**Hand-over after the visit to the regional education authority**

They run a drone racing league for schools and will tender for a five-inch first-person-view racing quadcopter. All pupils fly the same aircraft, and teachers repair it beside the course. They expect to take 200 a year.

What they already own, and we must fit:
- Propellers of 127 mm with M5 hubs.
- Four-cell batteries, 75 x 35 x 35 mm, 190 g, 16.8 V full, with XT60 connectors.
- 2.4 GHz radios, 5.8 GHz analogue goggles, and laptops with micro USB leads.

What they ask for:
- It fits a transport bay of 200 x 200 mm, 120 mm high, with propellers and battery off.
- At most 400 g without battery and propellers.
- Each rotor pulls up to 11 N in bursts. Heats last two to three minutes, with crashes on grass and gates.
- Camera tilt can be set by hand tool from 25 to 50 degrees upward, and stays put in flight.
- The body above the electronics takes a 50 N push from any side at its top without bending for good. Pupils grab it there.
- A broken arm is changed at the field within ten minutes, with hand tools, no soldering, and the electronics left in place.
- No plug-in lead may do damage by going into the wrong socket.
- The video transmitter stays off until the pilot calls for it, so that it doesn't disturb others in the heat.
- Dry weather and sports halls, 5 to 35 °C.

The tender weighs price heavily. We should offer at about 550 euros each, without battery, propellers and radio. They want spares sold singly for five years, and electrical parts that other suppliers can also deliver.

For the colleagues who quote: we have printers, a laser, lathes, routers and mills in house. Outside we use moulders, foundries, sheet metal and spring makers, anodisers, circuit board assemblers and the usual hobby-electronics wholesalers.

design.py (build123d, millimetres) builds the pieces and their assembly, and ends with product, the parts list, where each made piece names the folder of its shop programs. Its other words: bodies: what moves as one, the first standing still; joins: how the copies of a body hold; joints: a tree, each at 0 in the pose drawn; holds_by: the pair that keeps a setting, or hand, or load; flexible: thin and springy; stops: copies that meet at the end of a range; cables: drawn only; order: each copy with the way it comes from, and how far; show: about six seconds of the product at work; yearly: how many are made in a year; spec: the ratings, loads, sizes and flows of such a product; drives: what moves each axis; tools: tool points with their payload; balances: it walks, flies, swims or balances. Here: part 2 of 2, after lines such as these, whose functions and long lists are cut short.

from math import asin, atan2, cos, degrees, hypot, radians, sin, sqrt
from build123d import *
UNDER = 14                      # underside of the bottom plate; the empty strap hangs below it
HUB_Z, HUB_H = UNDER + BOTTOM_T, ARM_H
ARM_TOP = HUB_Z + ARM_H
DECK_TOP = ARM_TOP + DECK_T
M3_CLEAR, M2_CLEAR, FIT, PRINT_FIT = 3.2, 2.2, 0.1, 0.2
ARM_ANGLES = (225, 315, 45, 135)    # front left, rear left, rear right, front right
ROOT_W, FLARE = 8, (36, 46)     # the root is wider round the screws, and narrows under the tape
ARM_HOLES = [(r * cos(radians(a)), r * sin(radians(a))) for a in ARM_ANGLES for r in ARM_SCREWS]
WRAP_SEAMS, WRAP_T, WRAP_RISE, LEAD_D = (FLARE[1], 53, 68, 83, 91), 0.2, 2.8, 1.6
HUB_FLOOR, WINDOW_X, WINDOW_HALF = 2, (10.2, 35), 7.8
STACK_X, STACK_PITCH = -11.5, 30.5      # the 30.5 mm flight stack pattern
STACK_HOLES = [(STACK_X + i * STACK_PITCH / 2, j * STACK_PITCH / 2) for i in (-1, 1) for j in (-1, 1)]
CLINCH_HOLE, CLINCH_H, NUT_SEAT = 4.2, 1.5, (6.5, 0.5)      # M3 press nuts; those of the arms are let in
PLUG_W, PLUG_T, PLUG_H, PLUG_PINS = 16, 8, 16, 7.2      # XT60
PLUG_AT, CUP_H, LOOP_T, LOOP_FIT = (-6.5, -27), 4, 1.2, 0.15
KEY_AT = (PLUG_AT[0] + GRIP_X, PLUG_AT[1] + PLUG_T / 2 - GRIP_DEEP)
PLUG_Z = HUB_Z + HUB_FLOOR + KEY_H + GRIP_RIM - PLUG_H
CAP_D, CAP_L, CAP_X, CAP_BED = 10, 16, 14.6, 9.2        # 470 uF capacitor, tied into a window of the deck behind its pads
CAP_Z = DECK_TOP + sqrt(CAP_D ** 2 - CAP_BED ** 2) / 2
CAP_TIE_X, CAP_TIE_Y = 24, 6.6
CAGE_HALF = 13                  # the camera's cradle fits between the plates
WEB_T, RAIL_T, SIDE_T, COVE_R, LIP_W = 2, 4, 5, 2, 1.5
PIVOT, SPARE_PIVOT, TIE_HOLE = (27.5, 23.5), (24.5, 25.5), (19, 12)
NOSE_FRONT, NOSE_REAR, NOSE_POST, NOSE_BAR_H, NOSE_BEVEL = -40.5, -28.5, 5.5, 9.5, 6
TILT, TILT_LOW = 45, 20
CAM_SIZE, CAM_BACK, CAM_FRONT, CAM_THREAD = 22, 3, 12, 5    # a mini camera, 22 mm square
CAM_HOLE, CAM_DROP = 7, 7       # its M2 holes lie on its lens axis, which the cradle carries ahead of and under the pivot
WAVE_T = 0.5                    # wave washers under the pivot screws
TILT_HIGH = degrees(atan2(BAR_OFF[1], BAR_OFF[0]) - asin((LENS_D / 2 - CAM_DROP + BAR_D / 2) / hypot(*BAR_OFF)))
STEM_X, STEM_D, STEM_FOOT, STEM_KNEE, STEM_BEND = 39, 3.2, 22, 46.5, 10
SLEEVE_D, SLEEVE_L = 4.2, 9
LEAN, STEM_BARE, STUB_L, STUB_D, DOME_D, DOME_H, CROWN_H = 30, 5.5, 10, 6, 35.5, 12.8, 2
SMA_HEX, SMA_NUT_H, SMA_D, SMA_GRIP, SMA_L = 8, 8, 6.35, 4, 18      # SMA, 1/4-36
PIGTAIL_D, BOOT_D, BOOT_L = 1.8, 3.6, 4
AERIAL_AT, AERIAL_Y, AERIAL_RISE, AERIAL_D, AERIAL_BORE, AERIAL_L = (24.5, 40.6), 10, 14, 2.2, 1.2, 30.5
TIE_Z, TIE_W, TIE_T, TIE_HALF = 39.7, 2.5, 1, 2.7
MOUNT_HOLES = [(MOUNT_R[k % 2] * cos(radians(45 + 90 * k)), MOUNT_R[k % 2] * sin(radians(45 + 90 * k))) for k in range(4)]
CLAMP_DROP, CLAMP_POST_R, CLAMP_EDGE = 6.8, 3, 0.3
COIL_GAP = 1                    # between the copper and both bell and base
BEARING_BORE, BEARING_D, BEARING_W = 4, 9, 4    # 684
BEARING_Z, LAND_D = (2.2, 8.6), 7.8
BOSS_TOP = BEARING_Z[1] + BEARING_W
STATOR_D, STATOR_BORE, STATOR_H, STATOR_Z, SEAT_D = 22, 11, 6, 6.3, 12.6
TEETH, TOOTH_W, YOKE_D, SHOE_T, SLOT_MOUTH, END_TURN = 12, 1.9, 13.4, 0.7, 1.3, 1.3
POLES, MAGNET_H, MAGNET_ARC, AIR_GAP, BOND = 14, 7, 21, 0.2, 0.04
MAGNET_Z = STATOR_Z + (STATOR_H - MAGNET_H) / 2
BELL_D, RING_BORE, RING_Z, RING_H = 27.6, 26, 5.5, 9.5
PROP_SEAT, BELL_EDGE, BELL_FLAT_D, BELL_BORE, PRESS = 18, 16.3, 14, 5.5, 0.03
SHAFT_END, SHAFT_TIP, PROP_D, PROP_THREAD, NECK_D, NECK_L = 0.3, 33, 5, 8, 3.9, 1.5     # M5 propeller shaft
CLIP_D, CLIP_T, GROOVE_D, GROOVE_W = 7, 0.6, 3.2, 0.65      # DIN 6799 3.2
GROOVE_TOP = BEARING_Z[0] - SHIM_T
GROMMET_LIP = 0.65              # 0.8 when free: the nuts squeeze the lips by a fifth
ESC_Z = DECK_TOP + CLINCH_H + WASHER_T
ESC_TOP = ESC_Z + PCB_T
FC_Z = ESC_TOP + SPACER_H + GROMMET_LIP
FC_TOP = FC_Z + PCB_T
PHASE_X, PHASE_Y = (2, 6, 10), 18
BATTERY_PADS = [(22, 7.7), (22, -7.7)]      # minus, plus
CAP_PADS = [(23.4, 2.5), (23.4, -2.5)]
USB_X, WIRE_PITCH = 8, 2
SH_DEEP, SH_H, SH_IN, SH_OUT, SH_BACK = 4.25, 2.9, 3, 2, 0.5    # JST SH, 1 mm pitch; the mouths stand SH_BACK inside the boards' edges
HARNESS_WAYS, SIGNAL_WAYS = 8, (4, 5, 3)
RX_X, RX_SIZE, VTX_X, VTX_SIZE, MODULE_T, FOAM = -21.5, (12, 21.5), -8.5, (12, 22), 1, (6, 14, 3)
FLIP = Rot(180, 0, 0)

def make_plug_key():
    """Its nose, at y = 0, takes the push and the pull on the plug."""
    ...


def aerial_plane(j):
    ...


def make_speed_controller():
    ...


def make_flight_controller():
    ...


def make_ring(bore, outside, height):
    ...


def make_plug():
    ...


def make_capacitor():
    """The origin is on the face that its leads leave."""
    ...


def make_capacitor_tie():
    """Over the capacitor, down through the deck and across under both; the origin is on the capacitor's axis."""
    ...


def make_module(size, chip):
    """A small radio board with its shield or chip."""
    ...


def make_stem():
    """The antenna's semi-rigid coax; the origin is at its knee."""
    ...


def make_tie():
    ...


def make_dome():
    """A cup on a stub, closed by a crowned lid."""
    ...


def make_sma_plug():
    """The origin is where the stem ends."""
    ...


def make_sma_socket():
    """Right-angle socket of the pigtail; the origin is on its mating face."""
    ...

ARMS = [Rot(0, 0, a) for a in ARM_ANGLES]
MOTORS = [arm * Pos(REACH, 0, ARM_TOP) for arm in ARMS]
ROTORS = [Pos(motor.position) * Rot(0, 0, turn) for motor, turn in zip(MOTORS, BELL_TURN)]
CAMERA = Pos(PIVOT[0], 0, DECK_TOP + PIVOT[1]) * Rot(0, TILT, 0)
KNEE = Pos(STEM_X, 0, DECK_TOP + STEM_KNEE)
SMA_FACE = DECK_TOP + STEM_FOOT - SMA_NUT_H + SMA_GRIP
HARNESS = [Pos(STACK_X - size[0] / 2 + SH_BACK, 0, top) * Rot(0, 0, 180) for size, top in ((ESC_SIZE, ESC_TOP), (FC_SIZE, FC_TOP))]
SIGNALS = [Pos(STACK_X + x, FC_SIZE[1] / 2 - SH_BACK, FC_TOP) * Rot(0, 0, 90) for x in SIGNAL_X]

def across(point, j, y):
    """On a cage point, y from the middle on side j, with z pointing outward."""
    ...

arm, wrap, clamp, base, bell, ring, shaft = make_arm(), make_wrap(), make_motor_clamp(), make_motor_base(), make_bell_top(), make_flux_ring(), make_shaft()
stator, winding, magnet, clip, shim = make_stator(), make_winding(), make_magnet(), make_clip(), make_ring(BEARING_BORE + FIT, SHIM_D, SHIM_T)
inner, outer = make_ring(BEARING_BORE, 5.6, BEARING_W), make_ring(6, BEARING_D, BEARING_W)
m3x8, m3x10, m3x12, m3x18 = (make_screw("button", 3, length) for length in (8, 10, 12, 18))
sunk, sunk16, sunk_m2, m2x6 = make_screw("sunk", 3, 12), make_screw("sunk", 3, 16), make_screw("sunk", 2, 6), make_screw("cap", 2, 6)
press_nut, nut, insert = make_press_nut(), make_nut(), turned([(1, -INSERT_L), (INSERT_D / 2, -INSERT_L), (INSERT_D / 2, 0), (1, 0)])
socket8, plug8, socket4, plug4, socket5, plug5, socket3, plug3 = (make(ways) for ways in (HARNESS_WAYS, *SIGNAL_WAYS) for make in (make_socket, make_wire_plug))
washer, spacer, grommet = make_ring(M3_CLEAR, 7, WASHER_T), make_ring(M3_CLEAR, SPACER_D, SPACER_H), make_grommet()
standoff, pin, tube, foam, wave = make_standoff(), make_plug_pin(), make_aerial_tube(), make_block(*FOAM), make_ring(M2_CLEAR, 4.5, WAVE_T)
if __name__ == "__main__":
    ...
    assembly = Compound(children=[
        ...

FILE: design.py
        *[across(PIVOT, j, CAGE_HALF + WEB_T) * wave for j in (-1, 1)],  # Wave washer
        *[across(PIVOT, j, CAGE_HALF + WEB_T + WAVE_T) * m2x6 for j in (-1, 1)],  # Camera screw
        *[at * Pos(0, 0, -CLAMP_DROP) * clamp for at in MOTORS],  # Motor clamp
        *[at * Pos(x, y, -CLAMP_DROP) * FLIP * m3x10 for at in MOTORS for x, y in MOUNT_HOLES],  # Motor screw
        *[at * base for at in MOTORS],  # Motor base
        *[at * Pos(0, 0, STATOR_Z) * stator for at in MOTORS],  # Stator
        *[at * Pos(0, 0, STATOR_Z) * winding for at in MOTORS],  # Winding
        *[at * Pos(0, 0, z) * outer for at in MOTORS for z in BEARING_Z],  # Bearing outer ring
        *[at * Pos(0, 0, z) * inner for at in MOTORS for z in BEARING_Z],  # Bearing inner ring
        *[at * shaft for at in ROTORS],  # Shaft
        *[at * bell for at in ROTORS],  # Bell top
        *[at * Pos(0, 0, RING_Z) * ring for at in ROTORS],  # Flux ring
        *[at * Rot(0, 0, k * 360 / POLES) * Pos(0, 0, MAGNET_Z) * magnet for at in ROTORS for k in range(POLES)],  # Magnet
        *[at * Pos(0, 0, z) * shim for at in MOTORS for z in (GROOVE_TOP, BOSS_TOP)],  # Shim
        *[at * Pos(0, 0, GROOVE_TOP - GROOVE_W) * clip for at in MOTORS],  # Shaft clip
        Pos(*PLUG_AT, PLUG_Z) * make_plug(),  # Battery plug-1
        *[Pos(PLUG_AT[0] + i * PLUG_PINS / 2, PLUG_AT[1], PLUG_Z) * pin for i in (-1, 1)],  # Plug pin
        Pos(*KEY_AT, HUB_Z + HUB_FLOOR) * make_plug_key(),  # Plug key-1
        Pos(CAP_X, 0, CAP_Z) * Rot(0, 90, 0) * make_capacitor(),  # Capacitor-1
        Pos(CAP_TIE_X, 0, CAP_Z) * make_capacitor_tie(),  # Capacitor tie-1
        *[Pos(x, y, DECK_TOP + CLINCH_H) * washer for x, y in STACK_HOLES],  # Stack washer
        Pos(STACK_X, 0, ESC_Z) * make_speed_controller(),  # Speed controller-1
        *[Pos(x, y, ESC_TOP) * spacer for x, y in STACK_HOLES],  # Stack spacer
        Pos(STACK_X, 0, FC_Z) * make_flight_controller(),  # Flight controller-1
        *[at * socket8 for at in HARNESS],  # Harness socket
        *[at * plug8 for at in HARNESS],  # Harness plug
        SIGNALS[0] * socket4,  # Signal socket-1
        SIGNALS[0] * plug4,  # Signal plug-1
        SIGNALS[1] * socket5,  # Transmitter socket-1
        SIGNALS[1] * plug5,  # Transmitter plug-1
        SIGNALS[2] * socket3,  # Camera socket-1
        SIGNALS[2] * plug3,  # Camera plug-1
        *[Pos(x, y, FC_Z) * grommet for x, y in STACK_HOLES],  # Grommet
        *[Pos(x, y, FC_TOP + GROMMET_LIP) * nut for x, y in STACK_HOLES],  # Stack nut
        *[Pos(x, 0, FC_TOP) * foam for x in (RX_X + 1, VTX_X)],  # Foam tape
        Pos(RX_X, 0, FC_TOP + FOAM[2]) * make_module(RX_SIZE, (6, 6, 1)),  # Receiver-1
        Pos(VTX_X, 0, FC_TOP + FOAM[2]) * make_module(VTX_SIZE, (10, 16, 2.2)),  # Video transmitter-1
        KNEE * make_stem(),  # Antenna stem-1
        Pos(0, 0, DECK_TOP + TIE_Z) * make_tie(),  # Cable tie-1
        KNEE * Rot(0, LEAN, 0) * Pos(0, 0, STEM_BARE) * make_dome(),  # Antenna cap-1
        Pos(STEM_X, 0, DECK_TOP + STEM_FOOT) * make_ring(STEM_D, SLEEVE_D, SLEEVE_L),  # Antenna sleeve-1
        Pos(STEM_X, 0, DECK_TOP + STEM_FOOT) * make_sma_plug(),  # Antenna plug-1
        Pos(STEM_X, 0, SMA_FACE) * make_sma_socket(),  # Antenna socket-1
        Pos(STEM_X, 0, SMA_FACE - SMA_L - BOOT_L) * make_ring(PIGTAIL_D + 0.4, BOOT_D, BOOT_L),  # Pigtail sleeve-1
        *[Pos(0, 0, DECK_TOP) * aerial_plane(j).location * tube for j in (-1, 1)],  # Aerial tube
    ])


# ---------------------------------------------------------------- wiring, order and ratings
def copies(name, *numbers):
    return [f"{name}-{n}" for n in numbers]


def put(names, way=None, travel=30, **more):
    names = [names] if isinstance(names, str) else names
    return {"put": names, **({"from": list(way), "travel": travel} if way else {}), **more}


def wire(d, colour, *points):
    """A cable on the frame through (point, direction) pairs; a third item names another body."""
    return {"d": d, "finish": f"{colour} plastic", "through": [[p[2] if len(p) > 2 else "frame", list(p[0]), list(p[1])] for p in points]}


def placed(at, point, way):
    return tuple((at * Pos(point)).position), tuple((at * Pos(way)).position - at.position)


# From the tape to the pads, on the right side: a point on the way (x, y, height above the deck), the heading there, and the heading at the pad
FRONT_LEADS = [((-20, 23.2, 3.4), (0.9, -0.6, 0.7), (1, -0.7, -0.1)), ((-22, 23, 3.2), (0.6, -0.4, 0.8), (0.8, -1, -0.1)), ((-24, 22.8, 3.2), (0.5, -0.3, 1.1), (0.4, -0.9, 0))]
REAR_LEADS = [((17, 25.6, 2), (-1, -0.1, 0.1), (-1, -0.5, 0)), ((17.5, 23.6, 2.3), (-1, -0.15, 0.15), (-1, -0.5, -0.05)), ((19.5, 21.6, 2.6), (-1, -0.05, 0.2), (-1, -0.45, -0.05))]


def motor_lead(k, n):
    """Phase n of motor k: from the winding, along the arm under the tape, to its pad."""
    i, j = (1 if cos(radians(ARM_ANGLES[k])) > 0 else -1), (1 if sin(radians(ARM_ANGLES[k])) > 0 else -1)
    side, lie, climb = (1 - n) * LEAD_D * i * j, LEAD_D / 2, (FLARE[0] - FLARE[1], 0, WRAP_RISE)
    (x, y, z), heading, landing = (FRONT_LEADS if i < 0 else REAR_LEADS)[n]
    mirrored = lambda v: (v[0], j * v[1], v[2])
    return wire(LEAD_D, "black", placed(MOTORS[k], (-8.6, side, STATOR_Z - END_TURN), (-0.45, 0, -1)), placed(MOTORS[k], (-15, side, lie), (-1, 0, 0)),
                placed(ARMS[k], (FLARE[1], side, ARM_TOP + lie), (-1, 0, 0)), placed(ARMS[k], (FLARE[0], side, ARM_TOP + lie + WRAP_RISE - FIT), climb),
                ((x, j * y, DECK_TOP + z), mirrored(heading)), ((STACK_X + i * PHASE_X[n], j * (PHASE_Y + 0.3), ESC_TOP + lie + 0.2), mirrored(landing)))


def battery_lead(n):
    """From its cup in between the boards, and round to the tab."""
    cup, (x, y), run = PLUG_AT[0] + (n - 0.5) * PLUG_PINS, BATTERY_PADS[n], ESC_TOP + 3.3
    turn = ((-4, 4.5, run), (1, 0.8, 0)) if n == 0 else ((-0.5, -9.5, run), (1, 0.7, 0))
    return wire(3.3, ("black", "red")[n], ((cup, PLUG_AT[1], PLUG_Z + PLUG_H + CUP_H), (-0.15, 1, 0.9)), ((cup - 1.4, -18.5, run), (-0.1, 1, 0)),
                turn, ((STACK_X + x - 0.5, y, ESC_TOP + 1.7), (1, 0, -0.35)))


def capacitor_lead(n):
    x, y = CAP_PADS[n]
    return wire(0.6, ("black", "red")[n], ((CAP_X, y, CAP_Z), (-1, 0, -0.3)), ((STACK_X + x, y, ESC_Z), (-0.2, 0, 1)))


def contact(socket, ways, n):
    """Where the wire of pin n + 1 leaves its plug, and its heading there."""
    return placed(socket, (SH_OUT, n - (ways - 1) / 2, SH_H / 2), (1, 0, 0))


def entering(point, heading):
    return point, tuple(-v for v in heading)


def harness_wire(n):
    """Pin to like pin, in a slack loop inside the nose."""
    start, end = (contact(socket, HARNESS_WAYS, n) for socket in HARNESS)
    y, low, high = start[0][1], start[0][2], end[0][2]
    return wire(0.6, "black" if n else "red", start, ((NOSE_FRONT + 4.5, y, low - 1), (-1, 0, -0.1)), ((NOSE_FRONT + 0.5, y, (low + high) / 2), (0, 0, 1)),
                ((NOSE_FRONT + 4.5, y, high + 1), (1, 0, 0.1)), entering(*end))


def module_wire(x, size, k, n):
    """From the module over socket k, and back into the plug."""
    start, z, end = x + (1.5 - n) * WIRE_PITCH, FC_TOP + FOAM[2] + MODULE_T, contact(SIGNALS[k], SIGNAL_WAYS[k], n)
    pin, mouth, level = end[0]
    return wire(0.7, ("red", "black", "white", "black")[n], ((start, size[1] / 2 - 2, z), (0, 1, 0.7)), (((start + pin) / 2, 14, z + 1.2), ((pin - start) / 8, 1, 0)),
                ((pin, mouth + 1, z + 1.6), (0, 1, 0)), ((pin, mouth + 3.2, (level + z + 1.6) / 2), (0, 0, -1)), entering(*end))


def camera_wire(n):
    """Slack under the camera, out ahead of the right side plate's foot, and round to its plug."""
    end, off = contact(SIGNALS[2], SIGNAL_WAYS[2], n), 0.8 * n
    return wire(0.7, ("red", "black", "yellow")[n], (*placed(CAMERA, (-CAM_BACK, 7.5 + off, -14.5), (1, 0, 0)), "camera"), ((21 - off, 9.5 + off, DECK_TOP + 5), (-0.3, 0.3, -1)),
                ((14.5, 14.5, DECK_TOP + 3.5 + off), (-1, 1, 0.4)), ((6, 23, FC_Z - 1 + off), (-1, 0.7, 0.4)), ((end[0][0] + 2.5, end[0][1] + 4 + off, end[0][2]), (-1, -0.2, 0)), entering(*end))


def aerial_wire(j):
    along = aerial_plane(j).z_dir
    start = aerial_plane(j).origin + Vector(0, 0, DECK_TOP)
    return wire(0.8, "black", ((RX_X - 4, j * 8, FC_TOP + FOAM[2] + MODULE_T), (0.3, j * 0.5, 1)), ((-11, j * 12.2, DECK_TOP + 26.5), (1, 0, 0.5)), ((12, j * 12, DECK_TOP + 38), (1, -j * 0.1, 0.3)),
                (start - along * 5, along), (start + along * (AERIAL_L - 1), along))


def motor_parts(n):
    fixed = [f"Motor base-{n}", f"Stator-{n}", f"Winding-{n}", *copies("Bearing outer ring", 2 * n - 1, 2 * n)]
    return fixed + rotor_parts(n)


def rotor_parts(n):
    return [f"Shaft-{n}", f"Bell top-{n}", f"Flux ring-{n}", f"Shaft clip-{n}", *magnets(n), *copies("Shim", 2 * n - 1, 2 * n), *copies("Bearing inner ring", 2 * n - 1, 2 * n)]


def arm_steps(n):
    """Arm n slides into the closed frame and takes its two screws; then its motor is clamped on."""
    return [put(f"Arm-{n}", placed(ARMS[n - 1], (0, 0, 0), (1, 0, 0))[1]), put(copies("Arm screw", 2 * n - 1, 2 * n), BELOW),
            put(motor_parts(n), ABOVE), put(f"Motor clamp-{n}", BELOW), put(copies("Motor screw", *range(4 * n - 3, 4 * n + 1)), BELOW)]


def magnets(n):
    return copies("Magnet", *range(POLES * (n - 1) + 1, POLES * n + 1))


def thread(d, pitch, start, end, male=False):
    return {"male": male, "d": d, "pitch": pitch, "from": list(start), "to": list(end)}


ABOVE, BELOW, LEFT, RIGHT, AHEAD, BEHIND = (0, 0, 1), (0, 0, -1), (0, -1, 0), (0, 1, 0), (-1, 0, 0), (1, 0, 0)
FOUR = (1, 2, 3, 4)
PRESS_NUTS = copies("Press nut", *range(1, len(STACK_HOLES + ARM_HOLES) + 1))
FC_SOCKETS = ["Harness socket-2", "Signal socket-1", "Transmitter socket-1", "Camera socket-1"]
ROTOR_NAMES = ("front left rotor", "rear left rotor", "rear right rotor", "front right rotor")
SPIN = (-1, 1, -1, 1)           # diagonal rotors turn the same way
SILVER, BLACK_METAL, CARBON, IVORY = "aluminium", "#1b1b1d anodised", "#1c1c1e plastic", "#d8ccb0 plastic"
LAMINATE = "phenolic laminate"
ARM_STOCK = "aluminium 7075-T6"
MOTOR_UNIT = "brushless outrunner motor 2206, 2300 rpm/V, 16.8 V 27 A, balanced"
CAMERA_UNIT = "mini FPV camera 22 x 22 mm, 600 TVL, 5 V 0.6 W, with M12 lens and lead"
PIGTAIL_UNIT = "right-angle SMA socket of a 50 ohm pigtail"
PLUG_UNIT = "XT60 plug, male, 60 A"
ANTENNA_UNIT = "5.8 GHz circularly polarised antenna with SMA plug"


def rotor_moves(*turns):
    return {name: way * 360 * t for name, way, t in zip(ROTOR_NAMES, SPIN, turns)}


product = {
    "name": "Aerodyne RC Rex FPV racing quadcopter",
    "yearly": 200,
    "pieces": {
        "Hub": {"folder": "hub", "material": "aluminium 6061-T6", "finish": SILVER},
        "Bottom plate": {"folder": "bottom_plate", "material": LAMINATE, "finish": CARBON},
        "Deck": {"folder": "deck", "material": LAMINATE, "finish": CARBON},
        "Arm": {"folder": "arm", "material": ARM_STOCK, "finish": BLACK_METAL},
        "Plug key": {"folder": "plug_key", "material": "aluminium 6061-T6", "finish": SILVER},
        "Nose": {"folder": "nose", "material": "aluminium 6061-T6", "finish": SILVER},
        "Left side plate": {"folder": "left_side", "material": "aluminium 6061-T6", "finish": SILVER},
        "Right side plate": {"folder": "right_side", "material": "aluminium 6061-T6", "finish": SILVER},
        "Standoff": {"folder": "standoff", "material": "aluminium 6061-T6", "finish": SILVER},
        "Spine": {"folder": "spine", "material": "PETG", "finish": "black plastic"},
        "Camera cradle": {"folder": "cradle", "material": "PETG", "finish": "black plastic"},
        "Motor clamp": {"folder": "motor_clamp", "material": "aluminium 6061-T6", "finish": SILVER},
        "Speed controller": {"folder": "speed_controller", "material": "FR4", "finish": "black plastic"},
        "Flight controller": {"folder": "flight_controller", "material": "FR4", "finish": "black plastic"},
        "Motor base": {"bought": MOTOR_UNIT, "finish": BLACK_METAL, "material": "aluminium 7075-T6", "grams": 3.7,
                       "threads": [thread(3, 0.5, (x, y, 0), (x, y, STATOR_Z - END_TURN - COIL_GAP)) for x, y in MOUNT_HOLES]},
        "Stator": {"bought": MOTOR_UNIT, "finish": "#27402f paint", "material": "electrical steel M270-35A", "grams": 7.5},
        "Winding": {"bought": MOTOR_UNIT, "finish": "copper", "material": "copper", "grams": 4.4},
        "Bell top": {"bought": MOTOR_UNIT, "finish": BLACK_METAL, "material": "aluminium 7075-T6", "grams": 2.1},
        "Flux ring": {"bought": MOTOR_UNIT, "finish": "blackened steel", "material": "mild steel S235", "grams": 5},
        "Shaft": {"bought": MOTOR_UNIT, "finish": BLACK_METAL, "material": "titanium grade 2", "grams": 2.5,
                  "threads": [thread(PROP_D, 0.8, (0, 0, SHAFT_TIP), (0, 0, SHAFT_TIP - PROP_THREAD), True)]},
        "Magnet": {"bought": MOTOR_UNIT, "finish": "chrome", "material": "steel", "grams": 0.4},
        "Bearing outer ring": {"bought": MOTOR_UNIT, "finish": "steel", "material": "bearing steel 100Cr6", "grams": 0.7},
        "Bearing inner ring": {"bought": MOTOR_UNIT, "finish": "steel", "material": "bearing steel 100Cr6", "grams": 0.3},
        "Shim": {"bought": MOTOR_UNIT, "finish": "brass", "material": "brass C260", "grams": 0.03},
        "Shaft clip": {"bought": MOTOR_UNIT, "finish": "blackened steel", "material": "spring steel", "grams": 0.08, "flexible": True},
        "Arm screw": {"bought": "ISO10642 M3x12", "finish": "blackened steel"},
        "Cradle screw": {"bought": "ISO10642 M2x6", "finish": "blackened steel"},
        "Cradle insert": {"bought": "INSERT M2x4"},
        "Motor screw": {"bought": "ISO7380 M3x10", "finish": "stainless steel"},
        "Nose screw": {"bought": "ISO7380 M3x12", "finish": "blackened steel"},
        "Post screw": {"bought": "ISO7380 M3x8", "finish": "blackened steel"},
        "Cage screw": {"bought": "ISO7380 M3x8", "finish": "blackened steel"},
        "Foot screw": {"bought": "ISO10642 M3x16", "finish": "blackened steel"},
        "Stack screw": {"bought": "ISO7380 M3x18", "finish": "blackened steel"},
        "Rail screw": {"bought": "ISO10642 M3x12", "finish": "stainless steel"},
        "Camera screw": {"bought": "ISO4762 M2x6", "finish": "blackened steel"},
        "Wave washer": {"bought": "DIN137 M2", "finish": "blackened steel"},
        "Capacitor tie": {"bought": "nylon cable tie 2.5 x 100, trimmed short", "finish": "black plastic", "material": "PA6", "grams": 0.1, "flexible": True},
        "Cable tie": {"bought": "nylon cable tie 2.5 x 100, trimmed", "finish": "black plastic", "material": "PA6", "grams": 0.1, "flexible": True},
        "Press nut": {"bought": "CLINCH M3"},
        "Stack washer": {"bought": "nylon washer 3.2 x 7 x 1.5", "finish": "black plastic", "material": "PA6", "grams": 0.05},
        "Stack spacer": {"bought": "nylon spacer 3.2 x 5 x 6", "finish": "black plastic", "material": "PA6", "grams": 0.08},
        "Grommet": {"bought": "silicone damping grommet M3 for a 4 mm hole", "finish": "black rubber", "material": "silicone", "grams": 0.04},
        "Stack nut": {"bought": "ISO4035 M3", "finish": "blackened steel"},
        "Arm wrap": {"bought": "PVC insulating tape 19 mm", "finish": "black rubber", "material": "PVC", "grams": 0.4, "flexible": True},
        "Battery strap": {"bought": "hook-and-loop battery strap, webbing 16 x 220", "finish": "black fabric", "material": "fabric", "grams": 3},
        "Rubber pad": {"bought": "self-adhesive foam rubber pad 46 x 30 x 3, notched", "finish": "black rubber", "material": "foam", "grams": 1},
        "Battery plug": {"bought": PLUG_UNIT, "finish": "#f2b70c plastic", "material": "PA6", "grams": 1.4},
        "Plug pin": {"bought": PLUG_UNIT, "finish": "brass", "material": "brass C360", "grams": 1},
        "Capacitor": {"bought": "low-ESR electrolytic capacitor 470 uF 35 V, 10 x 16", "finish": "black plastic", "material": "aluminium", "grams": 2},
        "Harness socket": {"bought": "JST SH socket SM08B-SRSS-TB", "finish": IVORY, "material": "PA6-GF30", "grams": 0.15},
        "Harness plug": {"bought": "JST SH plug SHR-08V-S", "finish": IVORY, "material": "PBT-GF30", "grams": 0.08},
        "Signal socket": {"bought": "JST SH socket SM04B-SRSS-TB", "finish": IVORY, "material": "PA6-GF30", "grams": 0.1},
        "Signal plug": {"bought": "JST SH plug SHR-04V-S", "finish": IVORY, "material": "PBT-GF30", "grams": 0.05},
        "Transmitter socket": {"bought": "JST SH socket SM05B-SRSS-TB", "finish": IVORY, "material": "PA6-GF30", "grams": 0.11},
        "Transmitter plug": {"bought": "JST SH plug SHR-05V-S", "finish": IVORY, "material": "PBT-GF30", "grams": 0.06},
        "Camera socket": {"bought": "JST SH socket SM03B-SRSS-TB", "finish": IVORY, "material": "PA6-GF30", "grams": 0.09},
        "Camera plug": {"bought": "JST SH plug SHR-03V-S", "finish": IVORY, "material": "PBT-GF30", "grams": 0.04},
        "Foam tape": {"bought": "double-sided foam tape 6 x 14 x 3", "finish": "black rubber", "material": "foam", "grams": 0.05},
        "Receiver": {"bought": "2.4 GHz diversity receiver module, uninverted serial output, two plug-in aerials, 5 V 0.15 W", "finish": "#1f7a55 plastic", "material": "FR4", "grams": 1.6},
        "Video transmitter": {"bought": "5.8 GHz video transmitter module 25 to 200 mW, with pit mode and thermal cut-back, 5 V 2 W", "finish": "#5f7590 paint", "material": "FR4", "grams": 2.5},
        "Camera": {"bought": CAMERA_UNIT, "finish": "black plastic", "material": "ABS", "grams": 8,      # its threads are in brass inserts
                   "threads": [thread(2, 0.4, (-CAM_HOLE, j * CAM_SIZE / 2, -CAM_DROP), (-CAM_HOLE, j * (CAM_SIZE / 2 - CAM_THREAD), -CAM_DROP)) for j in (-1, 1)]},
        "Lens glass": {"bought": CAMERA_UNIT, "finish": "#14101c plastic", "material": "glass", "grams": 0.5},
        "Antenna cap": {"bought": ANTENNA_UNIT, "finish": "#1d1d20 plastic", "material": "ABS", "grams": 6},
        "Antenna stem": {"bought": ANTENNA_UNIT, "finish": "#b3120f plastic", "material": "copper", "grams": 1.5},
        "Antenna sleeve": {"bought": ANTENNA_UNIT, "finish": "black plastic", "material": "PVC", "grams": 0.1},
        "Antenna plug": {"bought": ANTENNA_UNIT, "finish": "brass", "material": "brass C360", "grams": 2.5,
                         "threads": [thread(SMA_D, 25.4 / 36, (0, 0, -SMA_NUT_H), (0, 0, SMA_GRIP - SMA_NUT_H))]},
        "Pigtail sleeve": {"bought": PIGTAIL_UNIT, "finish": "black plastic", "material": "PVC", "grams": 0.04},
        "Antenna socket": {"bought": PIGTAIL_UNIT, "finish": "brass", "material": "brass C360", "grams": 3,
                           "threads": [thread(SMA_D, 25.4 / 36, (0, 0, 0), (0, 0, -9), True)]},
        "Aerial tube": {"bought": "aerial tube 2.2 x 1.2", "finish": "black plastic", "material": "PA6", "grams": 0.1},
    },
    "bodies": {
        "frame": ["Hub-1"],
        **{name: rotor_parts(n) for n, name in zip(FOUR, ROTOR_NAMES)},
        "camera": ["Camera cradle-1", "Camera-1", "Lens glass-1", *copies("Cradle insert", 1, 2), *copies("Cradle screw", 1, 2), *copies("Camera screw", 1, 2)],
    },
    "joins": [
        *[[nut, "Deck-1", "press"] for nut in PRESS_NUTS], *[[f"Arm wrap-{n}", f"Arm-{n}", "glue"] for n in FOUR],
        ["Rubber pad-1", "Bottom plate-1", "glue"], ["Capacitor tie-1", "Capacitor-1", "tie"], ["Capacitor tie-1", "Deck-1", "tie"],
        *[[insert, "Camera cradle-1", "press"] for insert in copies("Cradle insert", 1, 2)], *[["Spine-1", bar, "press"] for bar in copies("Standoff", 1, 2)],
        ["Harness socket-1", "Speed controller-1", "solder"], *[[socket, "Flight controller-1", "solder"] for socket in FC_SOCKETS],
        *[[f"{kind} plug-{n}", f"{kind} socket-{n}", "press"] for kind, count in (("Harness", 2), ("Signal", 1), ("Transmitter", 1), ("Camera", 1)) for n in range(1, count + 1)],
        ["Cable tie-1", "Antenna stem-1", "tie"], ["Cable tie-1", "Spine-1", "tie"],
        ["Lens glass-1", "Camera-1", "glue"],
        ["Aerial tube-1", "Spine-1", "glue"], ["Aerial tube-2", "Spine-1", "glue"],
        ["Foam tape-1", "Flight controller-1", "glue"], ["Foam tape-2", "Flight controller-1", "glue"],
        ["Receiver-1", "Foam tape-1", "glue"], ["Video transmitter-1", "Foam tape-2", "glue"],
    ],
    "joints": [
        *[{"name": name, "type": "hinge", "on": "frame", "moves": name, "at": list((at * Pos(0, 0, sum(BEARING_Z) / 2 + BEARING_W / 2)).position), "axis": [0, 0, 1]}
          for name, at in zip(ROTOR_NAMES, MOTORS)],
        {"name": "camera tilt", "type": "hinge", "on": "frame", "moves": "camera", "at": list(CAMERA.position), "axis": [0, 1, 0],
         "range": [TILT_LOW - TILT, TILT_HIGH - TILT], "holds_by": ["Camera cradle-1", "Left side plate-1"]},
    ],
    "stops": [{"joint": "camera tilt", "at": TILT_LOW - TILT, "between": ["Camera cradle-1", "Spine-1"]},
              {"joint": "camera tilt", "at": TILT_HIGH - TILT, "between": ["Camera-1", "Standoff-1"]}],
    # Direct drive at 4.15 mN m/A: 20 A rated, 27 A peak, 27,000 rpm under load. All four together draw over 60 A only in bursts.
    "drives": [{"joint": name, "by": [f"Stator-{n}", f"Flux ring-{n}"], "rated": 0.08, "peak": 0.11, "speed": 162000, "brake": False} for n, name in zip(FOUR, ROTOR_NAMES)],
    "tools": [{"on": "Bottom plate-1", "at": [0, 0, UNDER], "payload_kg": 0.19}],       # the battery, strapped to the pad
    "balances": True,
    # Rails:  battery 14.8 V (16.8 V full), 60 A, 108 A in bursts: XT60 -> two 14 AWG leads -> speed controller; 470 uF and a 17 V suppressor across it.
    #         10 V, 15 mA: regulator on the speed controller -> its four gate drivers.
    #         3.3 V, 60 mA: converter on the speed controller -> its four processors.
    #         5 V, 0.7 A: converter on the flight controller, fed through the harness -> camera, and through a switch -> transmitter.
    #         4.7 V, 0.2 A: from the 5 V or from USB, by a diode each -> receiver, 3.3 V regulator. USB feeds nothing else; a TVS array guards its lines at the socket.
    #         3.3 V, 150 mA: regulator on the flight controller -> processor, inertial sensor, video overlay chip.
    # Motors: each has a three-phase MOSFET bridge on the speed controller and three 20 AWG leads; it brakes and senses its angle through them.
    # The bridges lose 15 W at the rated current, an estimated rise of 60 to 95 K in flight; from 100 C their processors cut the throttle back.
    # Harness, eight ways, plugged at both ends: battery, ground, four motor commands, current sense, a second ground.
    # Camera, transmitter, receiver: supply, ground and signal each, by a plug of three, five and four ways to the flight controller.
    # Pigtail: transmitter -> antenna. Two aerials: receiver -> tubes.
    # The transmitter is off until the pilot calls for it; a fourth wire holds it in pit mode while the motors are disarmed and no air moves.
    # Stop: the pilot disarms by radio, and a lost link stops the motors; pulling the XT60 isolates everything.
    # As on all racers there is no fuse: the flight controller measures the battery's current and voltage, and warns in the video.
    "cables": [
        *[battery_lead(n) for n in (0, 1)], *[capacitor_lead(n) for n in (0, 1)],
        *[motor_lead(k, n) for k in range(4) for n in range(3)],
        *[harness_wire(n) for n in range(HARNESS_WAYS)], *[camera_wire(n) for n in range(3)],
        *[module_wire(RX_X, RX_SIZE, 0, n) for n in range(3)], *[module_wire(VTX_X, VTX_SIZE, 1, n) for n in range(4)],
        *[aerial_wire(j) for j in (-1, 1)],
        wire(PIGTAIL_D, "black", ((STEM_X, 0, SMA_FACE - SMA_L), (0, 0, -1)), ((STEM_X, 0.1, SMA_FACE - SMA_L - BOOT_L), (0, 0.1, -1)), ((37.5, 8, HUB_Z - 0.5), (-0.2, 1, 0.2)),
             ((33, 21, DECK_TOP + 4), (-0.7, 0.3, 0.8)), ((10, 21.5, FC_TOP + 5.5), (-1, -0.3, 0.3)), ((VTX_X + 5.5, 9.5, FC_TOP + FOAM[2] + MODULE_T + 0.9), (-0.6, -1, -0.2))),
    ],
    "order": [
        put("Bottom plate-1"), put("Hub-1", ABOVE), put(copies("Post screw", *FOUR), BELOW), put("Rubber pad-1", BELOW), put("Battery strap-1", in_place="threaded"),
        {"group": "plug", "steps": [put(["Battery plug-1", "Plug pin-1", "Plug pin-2"]), put("Plug key-1", RIGHT)]}, put("@plug", ABOVE),
        {"group": "deck", "steps": [put("Deck-1"), put(PRESS_NUTS, ABOVE), put(copies("Stack screw", *FOUR), BELOW), put("Capacitor-1", ABOVE), put("Capacitor tie-1", in_place="tied")]},
        put("@deck", ABOVE), *[step for n in FOUR for step in arm_steps(n)],
        {"group": "speed controller", "steps": [put("Speed controller-1"), put("Harness socket-1", ABOVE)]},
        put(copies("Stack washer", *FOUR), ABOVE), put("@speed controller", ABOVE), put(copies("Arm wrap", *FOUR), in_place="wound"), put(copies("Stack spacer", *FOUR), ABOVE),
        {"group": "flight controller", "steps": [put("Flight controller-1"), put(FC_SOCKETS, ABOVE), put(copies("Grommet", *FOUR), ABOVE, 10)]}, put("@flight controller", ABOVE),
        put(copies("Stack nut", *FOUR), ABOVE), put(copies("Foam tape", 1, 2), ABOVE), put(["Receiver-1", "Video transmitter-1"], ABOVE),
        put(copies("Harness plug", 1, 2), AHEAD, 4), put(["Signal plug-1", "Transmitter plug-1"], RIGHT, 4), put("Nose-1", ABOVE), put(copies("Nose screw", 1, 2), BELOW),
        {"group": "camera", "steps": [put("Camera cradle-1"), put("Cradle insert-1", LEFT), put("Cradle insert-2", RIGHT),
                                      put(["Camera-1", "Lens glass-1"], placed(CAMERA, (0, 0, 0), AHEAD)[1]), put("Cradle screw-1", LEFT), put("Cradle screw-2", RIGHT)]},
        {"group": "cage", "steps": [
            put("Left side plate-1"), put(copies("Standoff", 1, 2), RIGHT), put(copies("Cage screw", 1, 3), LEFT), put("Spine-1", RIGHT, 40),
            put("@camera", RIGHT, 40), put("Wave washer-1", LEFT), put("Camera screw-1", LEFT), put("Right side plate-1", RIGHT),
            put("Wave washer-2", RIGHT), put([*copies("Cage screw", 2, 4), "Camera screw-2"], RIGHT)]},
        put("@cage", ABOVE, 60), put("Rail screw-1", LEFT), put("Rail screw-2", RIGHT), put(copies("Foot screw", 1, 2), BELOW), put("Camera plug-1", RIGHT, 4),
        put(copies("Aerial tube", 1, 2), aerial_plane(1).z_dir),
        put(["Antenna stem-1", "Antenna cap-1", "Antenna sleeve-1", "Antenna plug-1"], BEHIND), put("Cable tie-1", in_place="tied"), put(["Antenna socket-1", "Pigtail sleeve-1"], BELOW, 15),
    ],
    "show": [
        {"move": {"camera tilt": TILT_LOW - TILT}, "seconds": 0.8},
        {"move": {"camera tilt": 15, **rotor_moves(1, 1, 1, 1)}, "seconds": 1.2},
        {"move": {"camera tilt": 0, **rotor_moves(3, 4, 4, 3)}, "seconds": 1.3, "steady": True},
        {"move": rotor_moves(6, 7, 6, 5), "seconds": 1.3, "steady": True},
        {"move": rotor_moves(9, 9, 9, 7), "seconds": 1.4, "steady": True},
    ],
    "spec": {
        "grams": 337,       # an estimate, without battery and propellers
        "volts": 16.8,
        "mates": [["Shaft-1", "M5"]],
        "loads": [{"on": f"Bell top-{n}", "newtons": 11, "way": [0, 0, 1], "at": list((at * Pos(0, 0, PROP_SEAT)).position)} for n, at in zip(FOUR, MOTORS)],
    },
}
